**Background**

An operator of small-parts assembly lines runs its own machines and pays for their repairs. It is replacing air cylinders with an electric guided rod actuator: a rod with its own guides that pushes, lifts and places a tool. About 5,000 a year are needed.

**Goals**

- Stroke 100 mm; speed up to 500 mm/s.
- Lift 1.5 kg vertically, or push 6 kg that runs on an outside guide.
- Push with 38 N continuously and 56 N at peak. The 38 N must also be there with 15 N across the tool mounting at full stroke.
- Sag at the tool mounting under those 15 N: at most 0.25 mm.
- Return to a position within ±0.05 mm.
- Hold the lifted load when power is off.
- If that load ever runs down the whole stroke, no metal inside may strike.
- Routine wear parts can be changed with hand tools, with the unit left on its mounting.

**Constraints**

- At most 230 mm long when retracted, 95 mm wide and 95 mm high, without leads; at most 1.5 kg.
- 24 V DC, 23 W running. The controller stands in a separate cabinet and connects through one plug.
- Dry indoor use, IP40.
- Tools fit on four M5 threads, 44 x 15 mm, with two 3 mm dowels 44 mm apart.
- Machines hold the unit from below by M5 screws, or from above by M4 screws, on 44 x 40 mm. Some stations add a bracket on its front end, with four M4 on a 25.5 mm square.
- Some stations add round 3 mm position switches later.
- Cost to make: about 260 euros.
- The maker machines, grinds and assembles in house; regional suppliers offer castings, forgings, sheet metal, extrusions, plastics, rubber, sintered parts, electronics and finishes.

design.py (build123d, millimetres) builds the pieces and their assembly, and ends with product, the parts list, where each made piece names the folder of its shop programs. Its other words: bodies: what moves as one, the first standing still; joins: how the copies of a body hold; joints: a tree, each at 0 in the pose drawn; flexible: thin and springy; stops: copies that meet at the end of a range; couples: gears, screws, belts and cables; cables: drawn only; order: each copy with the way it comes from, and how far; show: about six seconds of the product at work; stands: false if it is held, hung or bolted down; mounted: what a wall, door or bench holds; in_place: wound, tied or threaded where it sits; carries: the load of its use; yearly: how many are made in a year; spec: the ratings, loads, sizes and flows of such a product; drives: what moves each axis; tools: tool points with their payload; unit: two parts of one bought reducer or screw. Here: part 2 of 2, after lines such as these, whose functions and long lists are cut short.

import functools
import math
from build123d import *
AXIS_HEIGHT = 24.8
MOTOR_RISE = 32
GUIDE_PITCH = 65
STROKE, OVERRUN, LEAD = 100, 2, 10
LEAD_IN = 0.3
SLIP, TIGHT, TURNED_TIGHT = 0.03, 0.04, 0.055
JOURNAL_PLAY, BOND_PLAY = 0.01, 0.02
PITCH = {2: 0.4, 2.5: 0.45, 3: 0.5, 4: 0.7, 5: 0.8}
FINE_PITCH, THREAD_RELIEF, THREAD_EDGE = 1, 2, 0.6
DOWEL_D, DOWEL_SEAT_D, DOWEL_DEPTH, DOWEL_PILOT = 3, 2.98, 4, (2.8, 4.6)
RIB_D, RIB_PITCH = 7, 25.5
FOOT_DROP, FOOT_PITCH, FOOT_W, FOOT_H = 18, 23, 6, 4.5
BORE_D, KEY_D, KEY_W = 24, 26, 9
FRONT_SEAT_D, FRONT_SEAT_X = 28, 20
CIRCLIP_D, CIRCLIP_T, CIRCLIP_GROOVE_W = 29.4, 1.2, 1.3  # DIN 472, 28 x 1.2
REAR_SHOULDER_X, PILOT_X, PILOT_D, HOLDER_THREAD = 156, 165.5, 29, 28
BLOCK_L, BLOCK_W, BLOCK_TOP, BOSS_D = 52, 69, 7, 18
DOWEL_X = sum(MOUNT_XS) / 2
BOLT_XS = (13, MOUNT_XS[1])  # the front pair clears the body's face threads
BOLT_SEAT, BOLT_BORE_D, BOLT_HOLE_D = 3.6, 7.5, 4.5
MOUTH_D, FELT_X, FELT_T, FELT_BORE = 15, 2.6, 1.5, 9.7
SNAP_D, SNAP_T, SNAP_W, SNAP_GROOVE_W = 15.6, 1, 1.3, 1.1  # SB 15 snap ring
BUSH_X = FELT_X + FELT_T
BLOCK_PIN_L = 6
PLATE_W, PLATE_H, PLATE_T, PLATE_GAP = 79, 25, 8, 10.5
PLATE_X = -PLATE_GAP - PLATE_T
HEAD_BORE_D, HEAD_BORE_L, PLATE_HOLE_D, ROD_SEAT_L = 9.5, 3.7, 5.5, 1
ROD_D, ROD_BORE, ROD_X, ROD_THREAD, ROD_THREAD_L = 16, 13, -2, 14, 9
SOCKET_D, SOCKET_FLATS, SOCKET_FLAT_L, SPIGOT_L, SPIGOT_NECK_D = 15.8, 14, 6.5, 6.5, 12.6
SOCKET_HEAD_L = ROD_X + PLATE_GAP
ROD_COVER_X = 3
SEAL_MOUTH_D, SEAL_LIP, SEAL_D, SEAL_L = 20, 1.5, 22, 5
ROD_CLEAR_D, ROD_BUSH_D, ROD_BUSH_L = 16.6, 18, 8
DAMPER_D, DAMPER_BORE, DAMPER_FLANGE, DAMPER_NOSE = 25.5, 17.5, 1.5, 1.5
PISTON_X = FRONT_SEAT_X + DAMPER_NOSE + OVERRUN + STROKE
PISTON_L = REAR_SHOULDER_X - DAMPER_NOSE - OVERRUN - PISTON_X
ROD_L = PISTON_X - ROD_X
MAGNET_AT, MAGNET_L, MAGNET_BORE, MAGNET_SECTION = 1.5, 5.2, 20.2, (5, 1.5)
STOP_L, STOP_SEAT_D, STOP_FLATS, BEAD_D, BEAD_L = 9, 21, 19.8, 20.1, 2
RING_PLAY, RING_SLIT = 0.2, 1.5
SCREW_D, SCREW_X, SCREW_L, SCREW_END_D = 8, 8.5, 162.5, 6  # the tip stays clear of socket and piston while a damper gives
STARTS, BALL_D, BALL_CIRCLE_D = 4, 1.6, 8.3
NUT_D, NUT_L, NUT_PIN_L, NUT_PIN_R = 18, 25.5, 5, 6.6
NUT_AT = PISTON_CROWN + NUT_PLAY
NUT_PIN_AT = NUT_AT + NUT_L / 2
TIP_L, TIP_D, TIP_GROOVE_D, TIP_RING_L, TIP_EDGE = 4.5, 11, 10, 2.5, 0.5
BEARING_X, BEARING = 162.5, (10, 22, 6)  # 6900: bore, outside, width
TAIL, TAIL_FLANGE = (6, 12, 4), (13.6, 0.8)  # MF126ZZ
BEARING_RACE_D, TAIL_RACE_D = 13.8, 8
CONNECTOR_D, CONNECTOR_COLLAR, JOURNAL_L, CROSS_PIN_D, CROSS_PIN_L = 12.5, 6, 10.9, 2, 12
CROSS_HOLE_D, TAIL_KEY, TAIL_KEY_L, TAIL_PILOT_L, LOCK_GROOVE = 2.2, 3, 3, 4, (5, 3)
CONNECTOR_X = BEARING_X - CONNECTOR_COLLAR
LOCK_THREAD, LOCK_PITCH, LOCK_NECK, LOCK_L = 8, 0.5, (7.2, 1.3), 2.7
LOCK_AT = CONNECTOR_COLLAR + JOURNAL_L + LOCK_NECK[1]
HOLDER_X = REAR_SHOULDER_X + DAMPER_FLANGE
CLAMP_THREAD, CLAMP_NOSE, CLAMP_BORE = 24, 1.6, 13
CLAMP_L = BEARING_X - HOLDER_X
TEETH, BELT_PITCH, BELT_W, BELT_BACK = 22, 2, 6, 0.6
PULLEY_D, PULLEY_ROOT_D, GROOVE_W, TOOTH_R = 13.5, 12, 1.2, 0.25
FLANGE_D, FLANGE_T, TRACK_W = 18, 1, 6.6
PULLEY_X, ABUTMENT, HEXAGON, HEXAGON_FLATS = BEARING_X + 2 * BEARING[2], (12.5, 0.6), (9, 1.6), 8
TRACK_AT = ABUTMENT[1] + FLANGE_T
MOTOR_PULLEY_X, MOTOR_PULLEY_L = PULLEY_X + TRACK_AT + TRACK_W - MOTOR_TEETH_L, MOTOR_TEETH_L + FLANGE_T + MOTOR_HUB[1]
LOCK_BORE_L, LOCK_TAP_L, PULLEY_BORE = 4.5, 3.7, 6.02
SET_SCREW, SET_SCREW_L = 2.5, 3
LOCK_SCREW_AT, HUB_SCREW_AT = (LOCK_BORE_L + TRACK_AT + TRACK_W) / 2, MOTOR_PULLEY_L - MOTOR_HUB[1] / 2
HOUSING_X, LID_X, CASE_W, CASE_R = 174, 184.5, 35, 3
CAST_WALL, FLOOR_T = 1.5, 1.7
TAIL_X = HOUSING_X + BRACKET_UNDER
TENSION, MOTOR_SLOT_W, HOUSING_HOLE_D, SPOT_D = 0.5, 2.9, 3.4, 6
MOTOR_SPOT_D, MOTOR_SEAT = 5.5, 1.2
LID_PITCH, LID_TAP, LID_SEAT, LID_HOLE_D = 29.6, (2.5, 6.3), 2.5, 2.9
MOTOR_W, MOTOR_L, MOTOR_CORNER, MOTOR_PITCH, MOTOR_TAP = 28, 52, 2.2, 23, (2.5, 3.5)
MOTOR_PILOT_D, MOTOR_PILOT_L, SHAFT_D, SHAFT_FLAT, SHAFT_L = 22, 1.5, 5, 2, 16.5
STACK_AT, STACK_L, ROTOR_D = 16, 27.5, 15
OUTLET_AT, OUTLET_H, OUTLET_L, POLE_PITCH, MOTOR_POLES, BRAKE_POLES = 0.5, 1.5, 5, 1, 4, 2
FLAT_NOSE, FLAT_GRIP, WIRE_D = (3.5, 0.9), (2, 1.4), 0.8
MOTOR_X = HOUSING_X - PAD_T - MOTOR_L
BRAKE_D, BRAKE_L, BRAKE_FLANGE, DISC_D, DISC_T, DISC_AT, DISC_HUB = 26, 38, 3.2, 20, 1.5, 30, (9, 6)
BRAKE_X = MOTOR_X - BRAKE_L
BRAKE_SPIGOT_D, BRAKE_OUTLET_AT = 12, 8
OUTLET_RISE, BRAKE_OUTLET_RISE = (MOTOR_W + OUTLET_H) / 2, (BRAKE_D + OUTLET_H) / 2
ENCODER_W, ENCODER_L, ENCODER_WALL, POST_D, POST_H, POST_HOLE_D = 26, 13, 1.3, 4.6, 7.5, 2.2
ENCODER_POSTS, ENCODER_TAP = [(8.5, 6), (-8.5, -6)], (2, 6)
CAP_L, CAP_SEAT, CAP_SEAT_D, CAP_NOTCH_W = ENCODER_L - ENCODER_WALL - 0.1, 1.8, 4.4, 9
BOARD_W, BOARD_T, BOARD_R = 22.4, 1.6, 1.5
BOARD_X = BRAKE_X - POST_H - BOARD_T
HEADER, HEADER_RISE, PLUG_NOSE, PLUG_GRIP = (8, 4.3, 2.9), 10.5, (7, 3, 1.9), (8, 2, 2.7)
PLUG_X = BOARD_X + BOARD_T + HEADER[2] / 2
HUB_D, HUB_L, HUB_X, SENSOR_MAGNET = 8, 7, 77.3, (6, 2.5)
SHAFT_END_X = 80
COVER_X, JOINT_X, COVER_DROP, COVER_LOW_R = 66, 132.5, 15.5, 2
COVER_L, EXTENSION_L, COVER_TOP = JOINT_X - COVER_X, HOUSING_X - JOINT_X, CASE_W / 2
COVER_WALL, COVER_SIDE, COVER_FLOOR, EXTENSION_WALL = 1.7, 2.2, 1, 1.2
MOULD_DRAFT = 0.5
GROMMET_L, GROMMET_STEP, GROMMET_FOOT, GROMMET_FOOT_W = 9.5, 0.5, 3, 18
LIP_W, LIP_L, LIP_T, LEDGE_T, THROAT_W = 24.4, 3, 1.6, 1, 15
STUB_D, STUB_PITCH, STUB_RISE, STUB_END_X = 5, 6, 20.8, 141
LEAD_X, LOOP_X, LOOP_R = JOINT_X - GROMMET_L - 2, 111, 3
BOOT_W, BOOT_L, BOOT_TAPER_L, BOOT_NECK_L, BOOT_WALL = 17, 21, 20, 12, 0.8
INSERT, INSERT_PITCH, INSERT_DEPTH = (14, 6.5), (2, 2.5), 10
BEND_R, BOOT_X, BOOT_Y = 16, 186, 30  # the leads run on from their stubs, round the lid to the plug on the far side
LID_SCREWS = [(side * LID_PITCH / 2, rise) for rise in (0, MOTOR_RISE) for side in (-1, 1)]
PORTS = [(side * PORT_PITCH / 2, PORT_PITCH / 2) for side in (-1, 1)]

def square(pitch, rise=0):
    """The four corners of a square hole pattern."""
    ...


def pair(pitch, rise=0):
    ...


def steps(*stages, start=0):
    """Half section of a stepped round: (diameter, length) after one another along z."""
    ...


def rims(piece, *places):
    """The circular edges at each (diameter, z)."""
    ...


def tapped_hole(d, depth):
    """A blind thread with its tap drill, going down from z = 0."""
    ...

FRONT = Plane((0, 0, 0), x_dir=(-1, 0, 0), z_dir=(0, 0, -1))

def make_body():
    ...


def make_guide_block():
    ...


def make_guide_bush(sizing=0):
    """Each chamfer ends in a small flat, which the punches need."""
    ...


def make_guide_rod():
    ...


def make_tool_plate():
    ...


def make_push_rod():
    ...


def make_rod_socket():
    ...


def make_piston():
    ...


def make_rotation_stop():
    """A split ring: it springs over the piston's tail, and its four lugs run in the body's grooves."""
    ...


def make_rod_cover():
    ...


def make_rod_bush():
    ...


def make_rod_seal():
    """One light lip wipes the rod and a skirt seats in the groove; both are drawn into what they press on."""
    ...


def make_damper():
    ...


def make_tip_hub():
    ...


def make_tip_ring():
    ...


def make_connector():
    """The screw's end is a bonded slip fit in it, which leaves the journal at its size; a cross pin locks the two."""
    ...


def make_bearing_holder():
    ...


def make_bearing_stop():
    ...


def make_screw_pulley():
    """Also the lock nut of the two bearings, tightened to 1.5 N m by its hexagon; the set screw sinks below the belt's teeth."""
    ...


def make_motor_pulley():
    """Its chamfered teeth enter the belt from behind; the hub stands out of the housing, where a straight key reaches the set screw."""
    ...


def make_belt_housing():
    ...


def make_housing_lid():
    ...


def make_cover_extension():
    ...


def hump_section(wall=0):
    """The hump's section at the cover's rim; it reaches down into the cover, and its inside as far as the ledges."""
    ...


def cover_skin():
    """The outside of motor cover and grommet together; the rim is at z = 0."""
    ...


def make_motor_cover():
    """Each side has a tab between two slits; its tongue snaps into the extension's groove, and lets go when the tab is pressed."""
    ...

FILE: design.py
def make_grommet():
    """Moulded onto both leads, whose pull its foot passes to the extension's end face.

    It fills the hump's open end and lies on the cover's ledges; its lip reaches under the extension's roof, between the screw ribs.
    """
    sole = COVER_TOP - EXTENSION_WALL - LIP_T
    with BuildPart() as grommet:
        extrude(hump_section(COVER_WALL - GROMMET_STEP), -GROMMET_L, taper=MOULD_DRAFT)
        chamfer(grommet.edges().group_by(Axis.Z)[0].sort_by(Axis.Y)[0], 0.8)
        add(cover_skin(), mode=Mode.INTERSECT)
        # Foot and lip
        for width, height, length in ((GROMMET_FOOT_W, LIP_T + 1, -GROMMET_FOOT), (LIP_W, LIP_T, LIP_L)):
            with BuildSketch(), Locations((0, sole)):
                Rectangle(width, height, align=(Align.CENTER, Align.MIN))
            extrude(amount=length)
        chamfer(grommet.edges().group_by(Axis.Z)[-1].sort_by(Axis.Y)[-1], 0.6)
        with Locations(*pair(STUB_PITCH, STUB_RISE)):
            Hole(STUB_D / 2)
    return grommet.part


# Encoder

def make_encoder_base():
    """It lies on the brake at z = 0; a lip centres the cap."""
    with BuildPart() as base:
        with BuildSketch():
            RectangleRounded(ENCODER_W, ENCODER_W, CASE_R)
        extrude(amount=-ENCODER_WALL, taper=1)
        with BuildSketch(Plane.XY.offset(-ENCODER_WALL)):
            lip = ENCODER_W - 2 * ENCODER_WALL - 0.2
            RectangleRounded(lip, lip, CASE_R - ENCODER_WALL)
        extrude(amount=-0.7, taper=10)
        with BuildSketch(Plane.XY.offset(-POST_H)), Locations(*ENCODER_POSTS):
            Circle(POST_D / 2)
        extrude(amount=POST_H - ENCODER_WALL, taper=-1)
        fillet([root.edge() for root in base.faces().filter_by(Axis.Z).group_by(Axis.Z)[1][0].inner_wires()], 0.4)
        Hole(BRAKE_SPIGOT_D / 2)
        with Locations(*ENCODER_POSTS):
            Hole(POST_HOLE_D / 2)
    return base.part


def cap_notch():
    """The way out for the encoder's plug."""
    with BuildPart() as notch:
        with BuildSketch(Plane.XY.offset(CAP_L)), Locations((0, ENCODER_W / 2)):
            Rectangle(CAP_NOTCH_W, 4 * ENCODER_WALL)
        extrude(amount=ENCODER_WALL - POST_H - 0.2, taper=3)
    return notch.part


def make_encoder_cap():
    length, post = CAP_L, ENCODER_L - POST_H - BOARD_T
    rim = Plane.XY.offset(length)
    with BuildPart() as cap:
        with BuildSketch(rim):
            RectangleRounded(ENCODER_W, ENCODER_W, CASE_R)
        extrude(amount=-length, taper=1)
        fillet(cap.edges().group_by(Axis.Z)[0], 1)
        with BuildSketch(rim):
            RectangleRounded(ENCODER_W - 2 * ENCODER_WALL, ENCODER_W - 2 * ENCODER_WALL, CASE_R - ENCODER_WALL)
        extrude(amount=ENCODER_WALL - length, taper=1, mode=Mode.SUBTRACT)
        fillet(cap.edges().filter_by_position(Axis.Z, ENCODER_WALL - 0.01, ENCODER_WALL + 0.01), 0.5)
        with BuildSketch(Plane.XY.offset(post)), Locations(*ENCODER_POSTS):
            Circle(CAP_SEAT_D / 2 + 1.1)
        extrude(amount=ENCODER_WALL - post, taper=-1)
        with Locations(*ENCODER_POSTS), Locations(FRONT):
            CounterBoreHole(POST_HOLE_D / 2, CAP_SEAT_D / 2, CAP_SEAT)
        add(cap_notch(), mode=Mode.SUBTRACT)
    return cap.part


def make_encoder_board():
    with BuildPart() as board:
        with BuildSketch():
            RectangleRounded(BOARD_W, BOARD_W, BOARD_R)
            with Locations(*ENCODER_POSTS):
                Circle(POST_HOLE_D / 2, mode=Mode.SUBTRACT)
        extrude(amount=BOARD_T)
    return board.part


def make_magnet_hub():
    magnet_d, magnet_l = SENSOR_MAGNET
    with BuildPart() as hub:
        revolve(steps((HUB_D, HUB_L)), Axis.Z)
        revolve(steps((magnet_d + 0.05, magnet_l), (SHAFT_D, HUB_L - magnet_l)), Axis.Z, mode=Mode.SUBTRACT)
        chamfer(rims(hub, (magnet_d + 0.05, 0), (SHAFT_D, HUB_L)), LEAD_IN)
    return hub.part


# Bought units

def motor_outline(corner=MOTOR_CORNER):
    with BuildSketch() as outline:
        Rectangle(MOTOR_W, MOTOR_W)
        chamfer(outline.vertices(), corner)
    return outline.sketch


def flat_width(poles):
    return (poles + 1) * POLE_PITCH


def flat_header(poles):
    """A low header; the middle of its mouth is the origin, and it looks along -z."""
    with BuildPart() as header:
        Box(flat_width(poles) + 3, OUTLET_H, OUTLET_L, align=(Align.CENTER, Align.CENTER, Align.MIN))
        Box(flat_width(poles), *FLAT_NOSE[::-1], align=(Align.CENTER, Align.CENTER, Align.MIN), mode=Mode.SUBTRACT)
    return header.part


def make_motor_stator():
    with BuildPart() as stator:
        extrude(motor_outline(), STACK_AT)
        extrude(Pos(Z=STACK_AT) * motor_outline(4), STACK_L)
        extrude(Pos(Z=MOTOR_L) * motor_outline(), STACK_AT + STACK_L - MOTOR_L)
        revolve(steps((MOTOR_PILOT_D, MOTOR_PILOT_L), start=MOTOR_L), Axis.Z)
        revolve(steps((MOTOR_PILOT_D, MOTOR_PILOT_L), (SHAFT_D + 0.03, STACK_AT - MOTOR_PILOT_L - 1), (ROTOR_D + 0.4, STACK_L + 2),
                      (SHAFT_D + 0.03, MOTOR_L)), Axis.Z, mode=Mode.SUBTRACT)
        with Locations((0, OUTLET_RISE, OUTLET_AT)):
            add(flat_header(MOTOR_POLES))
        with Locations(FRONT, Plane.XY.offset(MOTOR_L)), Locations(*square(MOTOR_PITCH)):
            add(tapped_hole(*MOTOR_TAP), mode=Mode.SUBTRACT)
    return stator.part


def make_motor_rotor():
    tail, shaft = MOTOR_X - SHAFT_END_X, SHAFT_D - 0.02
    with BuildPart() as rotor:
        revolve(steps((shaft, tail + STACK_AT), (ROTOR_D, STACK_L), (shaft, MOTOR_L + SHAFT_L - STACK_AT - STACK_L), start=-tail), Axis.Z)
        chamfer(rims(rotor, (shaft, -tail), (shaft, MOTOR_L + SHAFT_L)), LEAD_IN)
        # Flats for the pulley's set screw and the brake's hub
        for start, length in ((MOTOR_L + 2, SHAFT_L), (-tail, tail - 2)):
            with Locations((0, SHAFT_FLAT, start)):
                Box(SHAFT_D, 1, length, align=(Align.CENTER, Align.MIN, Align.MIN), mode=Mode.SUBTRACT)
    return rotor.part


def make_brake_body():
    hub_d, hub_l = DISC_HUB
    with BuildPart() as brake:
        revolve(steps((BRAKE_SPIGOT_D - 0.1, ENCODER_WALL), (BRAKE_D, BRAKE_L), (MOTOR_PILOT_D - SLIP, 1.2), start=-ENCODER_WALL), Axis.Z)
        extrude(Pos(Z=BRAKE_L) * motor_outline(), -BRAKE_FLANGE)
        with Locations((0, BRAKE_D / 2, BRAKE_OUTLET_AT)):
            Box(flat_width(BRAKE_POLES) + 3, 1, OUTLET_L, align=(Align.CENTER, Align.MAX, Align.MAX))
        with Locations((0, BRAKE_OUTLET_RISE, BRAKE_OUTLET_AT)):
            add(flat_header(BRAKE_POLES), rotation=(0, 180, 0))
        Hole(hub_d / 2 + 0.3)
        revolve(steps((DISC_D + 1, DISC_T + 0.2), start=DISC_AT - 0.1), Axis.Z, mode=Mode.SUBTRACT)
        with Locations(*square(MOTOR_PITCH)):
            Hole(MOTOR_SLOT_W / 2)
        with Locations(*ENCODER_POSTS), Locations(FRONT):
            add(tapped_hole(*ENCODER_TAP), mode=Mode.SUBTRACT)
    return brake.part


def make_brake_disc():
    hub_d, hub_l = DISC_HUB
    with BuildPart() as disc:
        revolve(steps((DISC_D, DISC_T), (hub_d, hub_l - DISC_T)), Axis.Z)
        with BuildSketch():
            Circle(SHAFT_D / 2)
            with Locations((0, SHAFT_FLAT + 0.01)):
                Rectangle(SHAFT_D, 1, align=(Align.CENTER, Align.MIN), mode=Mode.SUBTRACT)
        extrude(amount=hub_l, mode=Mode.SUBTRACT)
    return disc.part


def make_ball_screw():
    tip_d, end_d, end_l = SCREW_END_D + 0.02, SCREW_END_D - BOND_PLAY, SCREW_X + SCREW_L - CONNECTOR_X
    track_l = SCREW_L - TIP_L - end_l
    with BuildSketch(Plane.XY.offset(TIP_L)) as section:
        Circle(SCREW_D / 2)
        with PolarLocations(BALL_CIRCLE_D / 2, STARTS):
            Ellipse(BALL_D / 2, BALL_D / 2 * math.pi * BALL_CIRCLE_D / LEAD, mode=Mode.SUBTRACT)
    with BuildPart() as screw:
        revolve(steps((tip_d, TIP_L), (end_d, SCREW_L - TIP_L)), Axis.Z)
        chamfer(rims(screw, (tip_d, 0), (end_d, SCREW_L)), LEAD_IN)
        with Locations(Plane.YZ), Locations((0, SCREW_L - end_l + CONNECTOR_COLLAR / 2)):
            Hole(CROSS_HOLE_D / 2)
        add(Solid.extrude_linear_with_rotation(section.sketch.face(), (0, 0, TIP_L), (0, 0, track_l), 360 * track_l / LEAD))
    return screw.part


def make_ball_nut():
    cap = 4.5  # the resin ball returns at both ends
    with BuildPart() as nut:
        revolve(steps((NUT_D - 0.3, cap), (NUT_D - SLIP, NUT_L - 2 * cap), (NUT_D - 0.3, cap)), Axis.Z)
        chamfer(rims(nut, (NUT_D - 0.3, 0), (NUT_D - 0.3, NUT_L)), 0.5)
        Hole(SCREW_D / 2 + 0.03)
        with Locations((0, 0, NUT_L / 2)), PolarLocations(NUT_D / 2, 2), Locations(Plane.YZ):
            Hole(DOWEL_D / 2, NUT_D / 2 - NUT_PIN_R)
    return nut.part


def make_belt():
    # Toothed all round; the teeth are drawn on the two free strands only
    with BuildPart() as belt:
        with BuildSketch(), Locations((0, MOTOR_RISE / 2)):
            SlotCenterToCenter(MOTOR_RISE, PULLEY_D + 2 * BELT_BACK, rotation=90)
            SlotCenterToCenter(MOTOR_RISE, PULLEY_D, rotation=90, mode=Mode.SUBTRACT)
            with GridLocations(PULLEY_ROOT_D + GROOVE_W + 0.1, BELT_PITCH, 2, MOTOR_RISE // BELT_PITCH - 3):
                SlotOverall(GROOVE_W + 0.05, GROOVE_W - 0.1)
        extrude(amount=BELT_W)
    return belt.part


def make_ring(bore, outside, width, edge=0):
    with BuildPart() as ring:
        revolve(steps((outside, width)), Axis.Z)
        if bore:
            Hole(bore / 2)
        if edge:
            chamfer(ring.edges().filter_by(GeomType.CIRCLE), edge)
    return ring.part


def make_magnet_band():
    """Half a ring, laid into the piston's groove on a film of glue; both halves have their north face forward."""
    width, thickness = MAGNET_SECTION
    inside = (MAGNET_BORE + SLIP) / 2
    with BuildPart() as band:
        with BuildSketch():
            Circle(inside + thickness)
            Circle(inside, mode=Mode.SUBTRACT)
            with Locations((0, RING_PLAY / 2)):
                Rectangle(BORE_D, BORE_D, align=(Align.CENTER, Align.MIN), mode=Mode.INTERSECT)
        extrude(amount=width)
    return band.part


def make_tail_bearing_outer():
    with BuildPart() as ring:
        revolve(steps((TAIL[1], TAIL[2] - TAIL_FLANGE[1]), TAIL_FLANGE), Axis.Z)
        Hole(TAIL_RACE_D / 2 + 0.03)
    return ring.part


def make_retaining_ring():
    """DIN 472, with its two eyes at the bottom."""
    with BuildPart() as ring:
        with BuildSketch():
            Circle(CIRCLIP_D / 2)
            with Locations((0, -0.6)):
                Circle(CIRCLIP_D / 2 - 2.3, mode=Mode.SUBTRACT)
            with PolarLocations(11.8, 2, start_angle=250, angular_range=80):
                Circle(2.1)
                Circle(1, mode=Mode.SUBTRACT)
            Rectangle(4.6, CIRCLIP_D, align=(Align.CENTER, Align.MAX), mode=Mode.SUBTRACT)
        extrude(amount=CIRCLIP_T)
    return ring.part


def make_snap_ring():
    with BuildPart() as ring:
        with BuildSketch():
            Circle(SNAP_D / 2)
            Circle(SNAP_D / 2 - SNAP_W, mode=Mode.SUBTRACT)
            Rectangle(4, SNAP_D, align=(Align.CENTER, Align.MAX), mode=Mode.SUBTRACT)
        extrude(amount=SNAP_T)
    return ring.part


def make_cable_plug():
    """Twelve poles in two rows, with two keys and a latch, in a boot; both leads enter at z = 0."""
    shoulder = BOOT_NECK_L + BOOT_TAPER_L
    mouth = Plane.XY.offset(shoulder + BOOT_L)
    with BuildPart() as plug:
        with BuildSketch() as neck:
            RectangleRounded(STUB_PITCH + STUB_D + 2 * BOOT_WALL, STUB_D + 2 * BOOT_WALL, 3)
        extrude(amount=BOOT_NECK_L)
        with BuildSketch(Plane.XY.offset(shoulder)) as sleeve:
            RectangleRounded(BOOT_W, BOOT_W, 1)
        extrude(amount=BOOT_L)
        loft([Pos(Z=BOOT_NECK_L) * neck.sketch, sleeve.sketch], ruled=True)
        with BuildSketch(mouth):
            Rectangle(BOOT_W - 2 * BOOT_WALL, BOOT_W - 2 * BOOT_WALL)
        extrude(amount=-INSERT_DEPTH, mode=Mode.SUBTRACT)
        with BuildSketch(mouth.offset(-INSERT_DEPTH)):
            Rectangle(*INSERT)
            with Locations(*pair(5 * INSERT_PITCH[0], -INSERT[1] / 2)):
                Rectangle(1, 2)
            with Locations((0, INSERT[1] / 2 + 2)):
                Rectangle(5, 1)
            with GridLocations(*INSERT_PITCH, 6, 2):
                Rectangle(1.2, 1.6, mode=Mode.SUBTRACT)
        extrude(amount=INSERT_DEPTH - 1)
    return plug.part


def make_encoder_header():
    """JST SH, six poles, side entry; its mouth looks up."""
    with BuildPart() as header:
        Box(*HEADER, align=(Align.CENTER, Align.MAX, Align.MIN))
        with Locations((0, 0, HEADER[2] / 2)):
            Box(*PLUG_NOSE, align=(Align.CENTER, Align.MAX, Align.CENTER), mode=Mode.SUBTRACT)
    return header.part


def make_plug(nose, grip):
    """A crimp housing whose nose points to -y."""
    with BuildPart() as plug:
        Box(nose[0] + TIGHT, *nose[1:], align=(Align.CENTER, Align.MAX, Align.CENTER))
        Box(*grip, align=(Align.CENTER, Align.MIN, Align.CENTER))
    return plug.part


def make_flat_plug(poles):
    return make_plug((flat_width(poles), *FLAT_NOSE), (flat_width(poles) + 2, *FLAT_GRIP))


def make_cap_screw(d, length, head_d, head_h, key):
    with BuildPart() as screw:
        revolve(steps((d, length), (head_d, head_h), start=-length), Axis.Z)
        chamfer(rims(screw, (d, -length)), 0.12 * d)
        chamfer(rims(screw, (head_d, head_h)), 0.06 * d)
        with BuildSketch(Plane.XY.offset(head_h)):
            RegularPolygon(key / 2, 6, major_radius=False, rotation=30)
        extrude(amount=-0.6 * head_h, mode=Mode.SUBTRACT)
    return screw.part


def make_pan_screw(d, length, head_d, head_h):
    with BuildPart() as screw:
        revolve(steps((d, length), (head_d, head_h), start=-length), Axis.Z)
        chamfer(rims(screw, (d, -length)), 0.12 * d)
        fillet(rims(screw, (head_d, head_h)), head_h / 2)
        for turn in (0, 90):
            with BuildSketch(Plane.XZ.rotated((0, 0, turn))):
                Polygon((-0.55 * d, head_h), (-0.15 * d, 0.3 * head_h), (0.15 * d, 0.3 * head_h), (0.55 * d, head_h), align=None)
            extrude(amount=0.12 * d, both=True, mode=Mode.SUBTRACT)
    return screw.part


def make_set_screw():
    with BuildPart() as screw:
        revolve(steps((SET_SCREW, SET_SCREW_L), start=-SET_SCREW_L), Axis.Z)
        chamfer(rims(screw, (SET_SCREW, -SET_SCREW_L)), LEAD_IN)
        with BuildSketch():
            RegularPolygon(0.65, 6, major_radius=False)
        extrude(amount=-1.2, mode=Mode.SUBTRACT)
    return screw.part


# Places

def at(x, across=0, rise=0):
    """A piece at station x, beside and above the rod's axis, its z to the rear."""
    return Location(Plane((x, across, AXIS_HEIGHT + rise), x_dir=(0, 1, 0), z_dir=(1, 0, 0)))


def on_motor(x, across=0, rise=0):
    return at(x, across, MOTOR_RISE + rise)


FORWARD, UP, DOWN = Rot(0, 180, 0), Rot(-90, 0, 0), Rot(90, 0, 0)
BUSH_PLACES = [at(x, y) * turn for y, _ in pair(GUIDE_PITCH) for x, turn in ((BUSH_X, Rot()), (BLOCK_L - BUSH_X, FORWARD))]
FLOOR_X = HOUSING_X + FLOOR_T


if __name__ == "__main__":
    guide_bush, snap_ring, guide_rod = make_guide_bush(), make_snap_ring(), make_guide_rod()
    damper, magnet_band, jacket = make_damper(), make_magnet_band(), make_ring(0, STUB_D, STUB_END_X - LEAD_X)
    felt_ring = make_ring(FELT_BORE, MOUTH_D, FELT_T)
    bearing_inner = make_ring(BEARING[0], BEARING_RACE_D, BEARING[2], LEAD_IN)
    bearing_outer = make_ring(BEARING_RACE_D + 0.06, BEARING[1], BEARING[2], LEAD_IN)
    block_pin, nut_pin = make_ring(0, DOWEL_D, BLOCK_PIN_L, LEAD_IN), make_ring(0, DOWEL_D, NUT_PIN_L, LEAD_IN)
    plate_screw, block_bolt = make_cap_screw(5, 12, 8.5, 3.5, 3), make_cap_screw(4, 8, 7, 2.8, 2.5)
    housing_screw, motor_screw = make_cap_screw(3, 14, 5.5, 3, 2.5), make_cap_screw(2.5, 6, 4.5, 2.5, 2)
    extension_screw, set_screw = make_cap_screw(2, 8, 3, 2, 1.5), make_set_screw()
    lid_screw, encoder_screw = make_pan_screw(2.5, 8, 5, 2.1), make_pan_screw(2, 16, 4, 1.6)
    assembly = Compound(children=[
        at(0) * make_body(),  # Body-1
        at(0) * make_guide_block(),  # Guide block-1
        *[place * guide_bush for place in BUSH_PLACES],  # Guide bush
        *[place * Pos(Z=-FELT_T) * felt_ring for place in BUSH_PLACES],  # Felt ring
        *[place * Pos(Z=-FELT_T - SNAP_T) * snap_ring for place in BUSH_PLACES],  # Snap ring
        *[at(DOWEL_X, *spot) * UP * block_pin for spot in pair(FOOT_PITCH, -FOOT_DROP - DOWEL_DEPTH)],  # Block pin
        *[at(x, *spot) * DOWN * block_bolt for x in BOLT_XS for spot in pair(FOOT_PITCH, BOLT_SEAT - AXIS_HEIGHT)],  # Block bolt
        at(ROD_COVER_X) * make_rod_cover(),  # Rod cover-1
        at(FRONT_SEAT_X - DAMPER_FLANGE - ROD_BUSH_L) * make_rod_bush(),  # Rod bush-1
        at(ROD_COVER_X + SEAL_LIP) * make_rod_seal(),  # Rod seal-1
        at(ROD_COVER_X - CIRCLIP_T) * make_retaining_ring(),  # Retaining ring-1
        at(FRONT_SEAT_X - DAMPER_FLANGE) * damper,  # Damper-1
        at(HOLDER_X) * FORWARD * damper,  # Damper-2
        at(HOLDER_X) * make_bearing_holder(),  # Bearing holder-1
        at(HOLDER_X) * make_bearing_stop(),  # Bearing stop-1
        *[at(BEARING_X + k * BEARING[2]) * bearing_outer for k in (0, 1)],  # Bearing outer ring
        *[at(BEARING_X + k * BEARING[2]) * bearing_inner for k in (0, 1)],  # Bearing inner ring
        at(TAIL_X) * make_tail_bearing_outer(),  # Tail bearing outer ring-1
        at(TAIL_X) * make_ring(TAIL[0], TAIL_RACE_D, TAIL[2], 0.15),  # Tail bearing inner ring-1
        at(HOUSING_X) * make_belt_housing(),  # Belt housing-1
        *[at(FLOOR_X, *spot) * housing_screw for spot in square(RIB_PITCH)],  # Housing screw
        at(LID_X) * make_housing_lid(),  # Housing lid-1
        *[at(LID_X + LID_SEAT, *spot) * lid_screw for spot in LID_SCREWS],  # Lid screw

        at(PLATE_X) * make_tool_plate(),  # Tool plate-1
        *[at(-PLATE_GAP - ROD_SEAT_L, *spot) * guide_rod for spot in pair(GUIDE_PITCH)],  # Guide rod
        *[at(PLATE_X + HEAD_BORE_L, *spot) * FORWARD * plate_screw for spot in [(0, 0), *pair(GUIDE_PITCH)]],  # Plate screw
        at(-PLATE_GAP) * make_rod_socket(),  # Rod socket-1
        at(ROD_X) * make_push_rod(),  # Push rod-1
        at(PISTON_X) * make_piston(),  # Piston-1
        *[at(PISTON_X + MAGNET_AT) * Rot(Z=turn) * magnet_band for turn in (0, 180)],  # Magnet band
        at(PISTON_X + PISTON_L - STOP_L) * make_rotation_stop(),  # Rotation stop-1
        at(PISTON_X + NUT_AT) * make_ball_nut(),  # Ball nut-1
        *[at(PISTON_X + NUT_PIN_AT, side * NUT_PIN_R) * Rot(0, side * 90, 0) * nut_pin for side in (-1, 1)],  # Nut pin

        at(SCREW_X) * make_ball_screw(),  # Ball screw-1
        at(SCREW_X) * make_tip_hub(),  # Tip hub-1
        at(SCREW_X + TIP_L / 2) * make_tip_ring(),  # Tip ring-1
        at(CONNECTOR_X) * make_connector(),  # Connector shaft-1
        at(CONNECTOR_X + CONNECTOR_COLLAR / 2, -CROSS_PIN_L / 2) * Rot(0, 90, 0) * make_ring(1.2, CROSS_PIN_D, CROSS_PIN_L, 0.15),  # Spring pin-1
        at(PULLEY_X) * make_screw_pulley(),  # Screw pulley-1
        at(PULLEY_X + LOCK_SCREW_AT, 0, LOCK_GROOVE[0] / 2 + SET_SCREW_L) * UP * set_screw,  # Set screw-1
        at(PULLEY_X + TRACK_AT + (TRACK_W - BELT_W) / 2) * make_belt(),  # Belt-1
        on_motor(MOTOR_PULLEY_X) * make_motor_pulley(),  # Motor pulley-1
        on_motor(MOTOR_PULLEY_X + HUB_SCREW_AT, 0, SHAFT_FLAT + SET_SCREW_L) * UP * set_screw,  # Set screw-2

        on_motor(MOTOR_X) * make_motor_stator(),  # Motor stator-1
        on_motor(MOTOR_X) * make_motor_rotor(),  # Motor rotor-1
        *[on_motor(HOUSING_X + MOTOR_SEAT, *spot) * motor_screw for spot in square(MOTOR_PITCH)],  # Motor screw
        on_motor(BRAKE_X) * make_brake_body(),  # Brake body-1
        on_motor(BRAKE_X + DISC_AT) * make_brake_disc(),  # Brake disc-1
        *[on_motor(MOTOR_X - BRAKE_FLANGE, *spot) * FORWARD * motor_screw for spot in square(MOTOR_PITCH)],  # Brake screw
        on_motor(HUB_X) * make_magnet_hub(),  # Magnet hub-1
        on_motor(HUB_X) * make_ring(0, *SENSOR_MAGNET),  # Encoder magnet-1
        on_motor(BRAKE_X) * make_encoder_base(),  # Encoder base-1
        on_motor(BOARD_X) * make_encoder_board(),  # Encoder board-1
        on_motor(BOARD_X + BOARD_T, 0, HEADER_RISE) * make_encoder_header(),  # Encoder header-1
        on_motor(PLUG_X, 0, HEADER_RISE) * make_plug(PLUG_NOSE, PLUG_GRIP),  # Encoder plug-1
        on_motor(BRAKE_X - ENCODER_L) * make_encoder_cap(),  # Encoder cap-1
        *[on_motor(BRAKE_X - ENCODER_L + CAP_SEAT, *spot) * FORWARD * encoder_screw for spot in ENCODER_POSTS],  # Encoder screw
        on_motor(JOINT_X) * make_cover_extension(),  # Cover extension-1
        *[on_motor(FLOOR_X, *spot) * extension_screw for spot in PORTS],  # Extension screw
        on_motor(JOINT_X) * make_motor_cover(),  # Motor cover-1
        on_motor(JOINT_X) * make_grommet(),  # Grommet-1
        on_motor(LEAD_X, -STUB_PITCH / 2, STUB_RISE) * jacket,  # Motor lead-1
        on_motor(LEAD_X, STUB_PITCH / 2, STUB_RISE) * jacket,  # Encoder lead-1
        on_motor(MOTOR_X + OUTLET_AT, 0, OUTLET_RISE) * UP * make_flat_plug(MOTOR_POLES),  # Motor plug-1
        on_motor(BRAKE_X + BRAKE_OUTLET_AT, 0, BRAKE_OUTLET_RISE) * DOWN * make_flat_plug(BRAKE_POLES),  # Brake plug-1
        at(BOOT_X, BOOT_Y, BOOT_W / 2 - AXIS_HEIGHT) * FORWARD * make_cable_plug(),  # Cable plug-1
    ])


def copies(name, count):
    return [f"{name}-{k + 1}" for k in range(count)]


def thread(male, d, start, end, pitch=None):
    """A thread between two points, or between two heights on the piece's own axis."""
    start, end = (p if isinstance(p, tuple) else (0, 0, p) for p in (start, end))
    return {"male": male, "d": d, "pitch": pitch or PITCH.get(d, FINE_PITCH), "from": start, "to": end}


def taps(tap, spots, z, way):
    return [thread(False, tap[0], (*spot, z), (*spot, z + way * tap[1])) for spot in spots]


def made(folder, material, finish, *threads):
    return {"folder": folder, "material": material, "finish": finish, **({"threads": list(threads)} if threads else {})}


def lead(d, finish, *way):
    """A fixed lead under the cover: (station, across, rise over the motor's axis, direction) for each point."""
    return {"d": d, "finish": finish, "through": [["frame", [x, y, AXIS_HEIGHT + MOTOR_RISE + z], heading] for x, y, z, heading in way]}

def poles(count):
    return [(k - (count - 1) / 2) * POLE_PITCH for k in range(count)]


def free_lead(across):
    """A lead's way on from its straight end: along the roof, down behind the lid, and forward into the plug."""
    top, entry = Vector(BOOT_X, across, AXIS_HEIGHT + MOTOR_RISE + STUB_RISE), Vector(BOOT_X, BOOT_Y + across, BOOT_W / 2)
    back, fall = Vector(BEHIND), (entry - top).normalized()
    way = [(Vector(STUB_END_X, across, top.Z), back), (top, back), (top + (back + fall) * BEND_R, fall),
           (entry + (back - fall) * BEND_R, fall), (entry, -back)]
    return {"d": STUB_D, "finish": JACKET, "through": [["frame", list(spot), list(heading)] for spot, heading in way]}


def put(names, way=None, travel=0):
    step = {"put": [names] if isinstance(names, str) else names}
    return {**step, "from": way, "travel": travel} if way else step


EXTRUDED, BAR, DIE_CAST, FREE_CUTTING = "aluminium 6063-T6", "aluminium 6061-T6", "aluminium A380", "free-cutting steel 11SMnPb30"
BEIGE, BLACK, JACKET = "#aaa494", "#242424", "#e4e4e4 plastic"
MOTOR = "hybrid stepper motor NEMA 11, 28 x 52, double shaft, 24 V 1 A, 0.17 N m holding"  # ordered with a 40 long rear shaft and a tapped rear face
BRAKE = "spring-applied holding brake, 28 mm flange, 24 V 2.9 W, 0.1 N m"
BALL_SCREW = "rolled ball screw 8 x 10 with round nut, ends machined"  # ordered with two pin seats in the nut
TAIL_BEARING = "flanged ball bearing MF126ZZ"
AHEAD, BEHIND, ABOVE, BELOW, NEAR, FAR = [-1, 0, 0], [1, 0, 0], [0, 0, 1], [0, 0, -1], [0, -1, 0], [0, 1, 0]

product = {
    "name": "Guided electric rod actuator, size 16, 100 mm stroke",
    "yearly": 5000,
    "pieces": {
        "Body": made("body", EXTRUDED, "anodised aluminium", thread(False, HOLDER_THREAD, PILOT_X, REAR_SHOULDER_X + THREAD_RELIEF)),
        "Guide block": made("guide_block", EXTRUDED, "anodised aluminium"),
        "Guide bush": made("guide_bush", "sintered bronze", "bronze"),
        "Guide rod": made("guide_rod", "steel C45", "chrome"),
        "Tool plate": made("tool_plate", BAR, "anodised aluminium"),
        "Push rod": made("push_rod", "stainless steel 304", "chrome",
                         thread(False, ROD_THREAD, 0, ROD_THREAD_L), thread(False, ROD_THREAD, ROD_L, ROD_L - ROD_THREAD_L)),
        "Rod socket": made("rod_socket", FREE_CUTTING, "nickel", thread(True, ROD_THREAD, SOCKET_HEAD_L + THREAD_RELIEF, SOCKET_HEAD_L + SPIGOT_L)),
        "Piston": made("piston", BAR, "aluminium", thread(True, ROD_THREAD, -THREAD_RELIEF, -SPIGOT_L)),
        "Rotation stop": made("rotation_stop", "acetal (POM)", "white plastic"),
        "Rod cover": made("rod_cover", BAR, "anodised aluminium"),
        "Rod bush": made("rod_bush", "phosphor bronze", "bronze"),
        "Rod seal": made("rod_seal", "rubber NBR", "black rubber"),
        "Damper": made("damper", "TPU", "#b5762e plastic"),
        "Tip hub": made("tip_hub", BAR, "aluminium"),
        "Tip ring": made("tip_ring", "acetal (POM)", "white plastic"),
        "Connector shaft": made("connector", "alloy steel 42CrMo4", "blackened steel",
                                thread(True, LOCK_THREAD, LOCK_AT, LOCK_AT + LOCK_L, LOCK_PITCH)),
        "Bearing holder": made("bearing_holder", BAR, "aluminium", thread(True, HOLDER_THREAD, PILOT_X - HOLDER_X - THREAD_RELIEF, 0),
                               thread(False, CLAMP_THREAD, 0, CLAMP_L - CLAMP_NOSE)),
        "Bearing stop": made("bearing_stop", BAR, "aluminium", thread(True, CLAMP_THREAD, 0, CLAMP_L - 1)),
        "Screw pulley": made("screw_pulley", BAR, "anodised aluminium", thread(False, LOCK_THREAD, 0, LOCK_TAP_L, LOCK_PITCH)),
        "Motor pulley": made("motor_pulley", BAR, "anodised aluminium"),
        "Belt housing": made("belt_housing", DIE_CAST, f"{BLACK} paint"),
        "Housing lid": made("housing_lid", DIE_CAST, f"{BLACK} paint"),
        "Cover extension": made("cover_extension", EXTRUDED, f"{BEIGE} paint"),
        "Motor cover": made("motor_cover", "PC-ABS", f"{BEIGE} plastic"),
        "Grommet": made("grommet", "TPU", f"{BEIGE} plastic"),
        "Encoder base": made("encoder_base", "PBT-GF30", "black plastic"),
        "Encoder cap": made("encoder_cap", "PBT-GF30", "dark grey plastic"),
        "Encoder board": made("encoder_board", "FR4", "green plastic"),
        "Magnet hub": made("magnet_hub", "brass C360", "brass"),

        "Motor stator": {"bought": MOTOR, "finish": "blackened steel", "grams": 145,
                         "threads": taps(MOTOR_TAP, square(MOTOR_PITCH), 0, 1) + taps(MOTOR_TAP, square(MOTOR_PITCH), MOTOR_L, -1)},
        "Motor rotor": {"bought": MOTOR, "finish": "steel", "grams": 48},
        "Brake body": {"bought": BRAKE, "finish": "zinc steel", "grams": 110, "threads": taps(ENCODER_TAP, ENCODER_POSTS, 0, 1)},
        "Brake disc": {"bought": BRAKE, "finish": "steel", "grams": 5},
        "Ball screw": {"bought": BALL_SCREW, "finish": "steel", "material": "bearing steel 100Cr6", "grams": 56},
        "Ball nut": {"bought": BALL_SCREW, "finish": "steel", "material": "bearing steel 100Cr6", "grams": 32},
        # Each bearing's balls and cage are drawn as part of its outer ring
        # The two 6900 are ordered as a matched back-to-back (DB) pair: clamped together, they have 20 N of preload and no end play
        "Bearing outer ring": {"bought": "BEARING 6900"},
        "Bearing inner ring": {"bought": "BEARING 6900"},
        "Tail bearing outer ring": {"bought": TAIL_BEARING, "finish": "steel", "material": "bearing steel 100Cr6", "grams": 1.3},
        "Tail bearing inner ring": {"bought": TAIL_BEARING, "finish": "steel", "material": "bearing steel 100Cr6", "grams": 0.6},
        "Belt": {"bought": "toothed belt 2GT, 108 long, 6 wide", "finish": "black rubber", "material": "rubber", "grams": 1},
        "Magnet band": {"bought": "bonded NdFeB magnet, half ring 23.2 x 20.2 x 5, axially magnetised, 0.55 T", "finish": "#3a2f2a plastic", "grams": 1.4},
        "Encoder magnet": {"bought": "MAGNET 6x2.5"},  # magnetised across its diameter
        "Encoder header": {"bought": "keyed header JST SM06B-SRSS-TB", "finish": "#e8e0c8 plastic", "material": "PA6", "grams": 0.2},
        "Encoder plug": {"bought": "keyed plug JST SHR-06V-S-B", "finish": "white plastic", "material": "PA6", "grams": 0.1},
        "Motor plug": {"bought": "keyed plug Molex Pico-Lock 1.0, 4 poles, 2 A", "finish": "black plastic", "material": "PA6", "grams": 0.1},
        "Brake plug": {"bought": "keyed plug Molex Pico-Lock 1.0, 2 poles, 2 A", "finish": "black plastic", "material": "PA6", "grams": 0.1},
        # Of each lead, the piece is the straight end in the grommet; the rest stands under "cables"
        "Motor lead": {"bought": "PUR cable 5 mm, 6 cores AWG 28", "finish": JACKET, "material": "TPU"},
        "Encoder lead": {"bought": "PUR cable 5 mm, 3 twisted pairs AWG 28", "finish": JACKET, "material": "TPU"},
        "Cable plug": {"bought": "keyed latching cable plug, 12 poles, 2 mm pitch, 3 A, with boot", "finish": "black plastic", "material": "PA6", "grams": 6},
        "Retaining ring": {"bought": "circlip DIN 472 28 x 1.2", "finish": "blackened steel", "material": "spring steel", "flexible": True},
        "Snap ring": {"bought": "circlip SB 15, plain snap ring for bores", "finish": "blackened steel", "material": "spring steel", "flexible": True},
        "Felt ring": {"bought": "oiled felt wiper ring 9.7 x 15 x 1.5, die-cut", "finish": "grey felt", "material": "felt"},
        "Block pin": {"bought": "ISO2338 3x6"},
        "Nut pin": {"bought": "ISO2338 3x5"},
        "Spring pin": {"bought": "spring pin ISO 8752 2 x 12", "finish": "blackened steel", "material": "spring steel"},
        "Block bolt": {"bought": "low-head cap screw DIN 7984 M4x8", "finish": "nickel", "material": "bolt steel 23MnB4", "threads": [thread(True, 4, 0, -8)]},
        "Plate screw": {"bought": "low-head cap screw DIN 7984 M5x12", "finish": "nickel", "material": "bolt steel 23MnB4", "threads": [thread(True, 5, 0, -12)]},
        "Extension screw": {"bought": "small-head cap screw M2x8", "finish": "nickel", "material": "bolt steel 23MnB4", "threads": [thread(True, 2, 0, -8)]},
        "Housing screw": {"bought": "ISO4762 M3x14"},
        "Motor screw": {"bought": "ISO4762 M2.5x6"},
        "Brake screw": {"bought": "ISO4762 M2.5x6"},
        "Lid screw": {"bought": "ISO7045 M2.5x8", "finish": "nickel"},
        "Encoder screw": {"bought": "ISO7045 M2x16"},
        "Set screw": {"bought": "ISO4026 M2.5x3"},
    },
    "bodies": {
        "frame": ["Body-1"],
        "slide": ["Tool plate-1", *copies("Guide rod", 2), *copies("Plate screw", 3), "Rod socket-1", "Push rod-1", "Piston-1",
                  *copies("Magnet band", 2), "Rotation stop-1", "Ball nut-1", *copies("Nut pin", 2)],
        "spindle": ["Ball screw-1", "Tip hub-1", "Tip ring-1", "Connector shaft-1", "Spring pin-1", *copies("Bearing inner ring", 2),
                    "Tail bearing inner ring-1", "Screw pulley-1", "Set screw-1"],
        "rotor": ["Motor rotor-1", "Motor pulley-1", "Set screw-2", "Brake disc-1", "Magnet hub-1", "Encoder magnet-1"],
    },
    "joins": [
        *[[bush, "Guide block-1", "press"] for bush in copies("Guide bush", 4)],
        *[[pin, "Guide block-1", "press"] for pin in copies("Block pin", 2)],
        *[[pin, "Piston-1", "press"] for pin in copies("Nut pin", 2)],
        *[[half, "Piston-1", "glue"] for half in copies("Magnet band", 2)],
        ["Grommet-1", "Motor lead-1", "overmould"],
        ["Grommet-1", "Encoder lead-1", "overmould"],
        ["Rod bush-1", "Rod cover-1", "press"],
        ["Rotation stop-1", "Piston-1", "snap"],
        ["Tip hub-1", "Ball screw-1", "press"],
        ["Tip ring-1", "Tip hub-1", "snap"],
        ["Connector shaft-1", "Ball screw-1", "glue"],
        ["Spring pin-1", "Connector shaft-1", "press"],
        ["Magnet hub-1", "Motor rotor-1", "glue"],
        ["Encoder magnet-1", "Magnet hub-1", "glue"],
        ["Encoder header-1", "Encoder board-1", "solder"],
        # The three inner plugs are pushed in and pulled by hand; their contacts and catches are not drawn
        ["Encoder plug-1", "Encoder header-1", "press"],
        ["Motor plug-1", "Motor stator-1", "press"],
        ["Brake plug-1", "Brake body-1", "press"],
        ["Motor cover-1", "Cover extension-1", "snap"],
    ],
    "joints": [
        {"name": "stroke", "type": "slide", "on": "frame", "moves": "slide", "at": [0, 0, AXIS_HEIGHT], "axis": AHEAD,
         "range": [-OVERRUN, STROKE + OVERRUN]},
        {"name": "screw", "type": "hinge", "on": "frame", "moves": "spindle", "at": [BEARING_X + BEARING[2], 0, AXIS_HEIGHT], "axis": BEHIND},
        {"name": "motor", "type": "hinge", "on": "frame", "moves": "rotor", "at": [MOTOR_X + MOTOR_L / 2, 0, AXIS_HEIGHT + MOTOR_RISE], "axis": BEHIND},
    ],
    "stops": [
        {"joint": "stroke", "at": STROKE + OVERRUN, "between": ["Piston-1", "Damper-1"]},
        {"joint": "stroke", "at": -OVERRUN, "between": ["Piston-1", "Damper-2"]},
    ],
    "couples": [
        {"follows": "screw", "drive": "stroke", "ratio": 360 / LEAD, "between": ["Ball screw-1", "Ball nut-1"], "unit": True},
        {"follows": "motor", "drive": "screw", "between": ["Motor pulley-1", "Screw pulley-1"], "belt": "Belt-1"},
    ],
    # The motor runs with 0.12 N m at 1 A: 64 N at the nut, through a 1:1 belt at 95% and a 10 mm lead at 90%.
    # Wiper, felts and bearings take 7 N, which leaves 57 N at the plate, or 41 N with 15 N across it at full stroke.
    # The rated force holds up to 50 mm/s; a stepper gives less at its top speed
    "drives": [{"joint": "stroke", "by": ["Motor stator-1", "Motor rotor-1"], "rated": 38, "peak": 56, "speed": 500, "brake": True}],
    "tools": [{"on": "Tool plate-1", "at": [PLATE_X, 0, AXIS_HEIGHT], "payload_kg": 1.5}],  # lifted; it pushes 6 kg on an outside guide
    # The controller stands in its own cabinet; its cable latches on the one keyed plug, and its stop relay cuts both 24 V rails.
    # 24 V motor rail, 1.8 A peak, 1 A a phase: the controller's two H-bridges, Cable plug poles 1 to 4, Motor lead, Motor plug.
    # 24 V brake rail, 0.12 A: the controller's brake output with its suppressor, poles 5 and 6, Motor lead, Brake plug.
    # 5 V encoder rail, 0.1 A: the controller's encoder input, poles 7 to 12 (5 V, 0 V, A, /A, B, /B), Encoder lead, Encoder plug, J1.
    "cables": [
        *[free_lead(across) for across, _ in pair(STUB_PITCH)],
        *[lead(WIRE_D, f"{colour} plastic", (LEAD_X, y - STUB_PITCH / 2, STUB_RISE, AHEAD), (LOOP_X, y - 2, OUTLET_RISE + 2 * LOOP_R, AHEAD),
               (LOOP_X - LOOP_R, y - 1, OUTLET_RISE + LOOP_R, BELOW), (LOOP_X, y, OUTLET_RISE, BEHIND),
               (MOTOR_X + OUTLET_AT - FLAT_GRIP[0], y, OUTLET_RISE, BEHIND))
          for y, colour in zip(poles(MOTOR_POLES), ("black", "green", "red", "blue"))],
        *[lead(WIRE_D, f"{colour} plastic", (LEAD_X, y - STUB_PITCH / 2, STUB_RISE + 1, AHEAD), (LOOP_X - LOOP_R, y - 2, STUB_RISE + 1, AHEAD),
               (BRAKE_X + BRAKE_OUTLET_AT + FLAT_GRIP[0], y, BRAKE_OUTLET_RISE, AHEAD))
          for y, colour in zip(poles(BRAKE_POLES), ("yellow", "white"))],
        lead(2, "grey plastic", (LEAD_X, STUB_PITCH / 2, STUB_RISE, AHEAD), (BRAKE_X + 2, 0, STUB_RISE - 0.5, AHEAD),
             (PLUG_X, 0, HEADER_RISE + PLUG_GRIP[1], BELOW)),
    ],
    # Every thread is set with thread locker; screw, bore, bushes and seal are greased.
    "order": [
        put("Body-1"),
        {"group": "piston", "steps": [
            put("Piston-1"), put("Magnet band-1", ABOVE, 14), put("Magnet band-2", BELOW, 14), put("Rotation stop-1", BEHIND, 15)]},
        {"group": "tip", "steps": [put("Tip hub-1"), put("Tip ring-1", AHEAD, 10)]},
        # The connector slips on wet with retaining compound, is turned until the cross holes meet, and is pinned before it cures
        # A setting pin in the piston's far hole lines up the nut's seats while the near pin is pressed
        {"group": "rod", "steps": [
            put(["Ball screw-1", "Ball nut-1"]), put("Connector shaft-1", BEHIND, 20), put("Spring pin-1", NEAR, 20),
            put("@piston", AHEAD, 155), put("Nut pin-1", NEAR, 10), put("Nut pin-2", FAR, 10),
            put("@tip", AHEAD, 10), put("Push rod-1", AHEAD, 125), put("Rod socket-1", AHEAD, 12)]},
        put("@rod", BEHIND, 185),
        put("Damper-2", BEHIND, 40),
        {"group": "bearings", "steps": [
            put("Bearing holder-1"), put(["Bearing outer ring-2", "Bearing inner ring-2"], AHEAD, 22),
            put(["Bearing outer ring-1", "Bearing inner ring-1"], AHEAD, 16), put("Bearing stop-1", AHEAD, 10)]},
        put("@bearings", BEHIND, 36),
        put("Screw pulley-1", BEHIND, 20),
        put("Set screw-1", ABOVE, 20),
        put("Damper-1", AHEAD, 36),
        {"group": "rod cover", "steps": [put("Rod cover-1"), put("Rod bush-1", BEHIND, 14), put("Rod seal-1", AHEAD, 10)]},
        put("@rod cover", AHEAD, 36),
        put("Retaining ring-1", AHEAD, 18),
        put("Belt housing-1", BEHIND, 26),
        put(copies("Housing screw", 4), BEHIND, 32),
        put(["Tail bearing outer ring-1", "Tail bearing inner ring-1"], BEHIND, 10),
        {"group": "board", "steps": [put("Encoder board-1"), put("Encoder header-1", BEHIND, 5)]},
        {"group": "motor", "steps": [
            put(["Motor stator-1", "Motor rotor-1"]),
            put(["Brake body-1", "Brake disc-1"], AHEAD, 46), put(copies("Brake screw", 4), AHEAD, 50),
            put("Magnet hub-1", AHEAD, 10), put("Encoder magnet-1", AHEAD, 6), put("Encoder base-1", AHEAD, 10),
            put("@board", AHEAD, 10), put("Encoder cap-1", AHEAD, 14), put(copies("Encoder screw", 2), AHEAD, 22)]},
        # The motor lies at the bottom of its slots, with its screws loose
        put("@motor", AHEAD, 20),
        put(copies("Motor screw", 4), BEHIND, 26),
        # The belt is spread over the bracket and the bare motor shaft, which leaves it 4 mm of slack
        {"put": ["Belt-1"], "in_place": "opened"},
        # The pulley goes on flush with the shaft's end; then the motor is pulled up with 30 N and its screws are tightened
        put("Motor pulley-1", BEHIND, 16),
        put("Set screw-2", ABOVE, 20),
        put("Cover extension-1", AHEAD, 110),
        put(copies("Extension screw", 2), BEHIND, 26),
        put("Housing lid-1", BEHIND, 12),
        put(copies("Lid screw", 4), BEHIND, 16),
        {"group": "leads", "steps": [put(["Motor lead-1", "Encoder lead-1"]), put("Grommet-1", AHEAD, 20)]},
        {"put": ["@leads"], "path": [[-LIP_L - LEAD_IN, 0, 0], [0, 0, 10]]},
        put("Motor plug-1", AHEAD, 6),
        put("Brake plug-1", BEHIND, 6),
        put("Encoder plug-1", ABOVE, 8),
        put("Motor cover-1", AHEAD, 76),
        {"group": "guide", "steps": [
            put("Guide block-1"), put(["Guide bush-1", "Guide bush-3"], AHEAD, 22), put(["Guide bush-2", "Guide bush-4"], BEHIND, 22),
            put(["Felt ring-1", "Felt ring-3"], AHEAD, 8), put(["Felt ring-2", "Felt ring-4"], BEHIND, 8),
            put(["Snap ring-1", "Snap ring-3"], AHEAD, 8), put(["Snap ring-2", "Snap ring-4"], BEHIND, 8), put(copies("Block pin", 2), BELOW, 12)]},
        put("@guide", BELOW, 32),
        put(copies("Block bolt", 4), BELOW, 16),
        put(copies("Guide rod", 2), AHEAD, 200),
        put("Tool plate-1", AHEAD, 10),
        put(copies("Plate screw", 3), AHEAD, 20),
        put("Cable plug-1", FAR, 30),
    ],
    "show": [
        {"move": {"stroke": STROKE}, "seconds": 1.5}, {"move": {"stroke": 0}, "seconds": 1},
        {"move": {"stroke": 70}, "seconds": 0.8}, {"move": {"stroke": STROKE}, "seconds": 1.5, "steady": True},
        {"move": {"stroke": 0}, "seconds": 1.2},
    ],
    "carries": [{"on": ["Tool plate-1"], "newtons": 15}],
    "stands": False,
    "mounted": ["Guide block-1"],
    "spec": {"size": [209, 83, 82], "grams": 1360, "volts": 24, "watts": 23, "ip": 40,
             "mates": [["Tool plate-1", "M5"], ["Guide block-1", "M5"], ["Body-1", "M4"]],
             "loads": [{"on": "Tool plate-1", "newtons": 38, "way": BEHIND, "at": [PLATE_X, 0, AXIS_HEIGHT]}]},
}
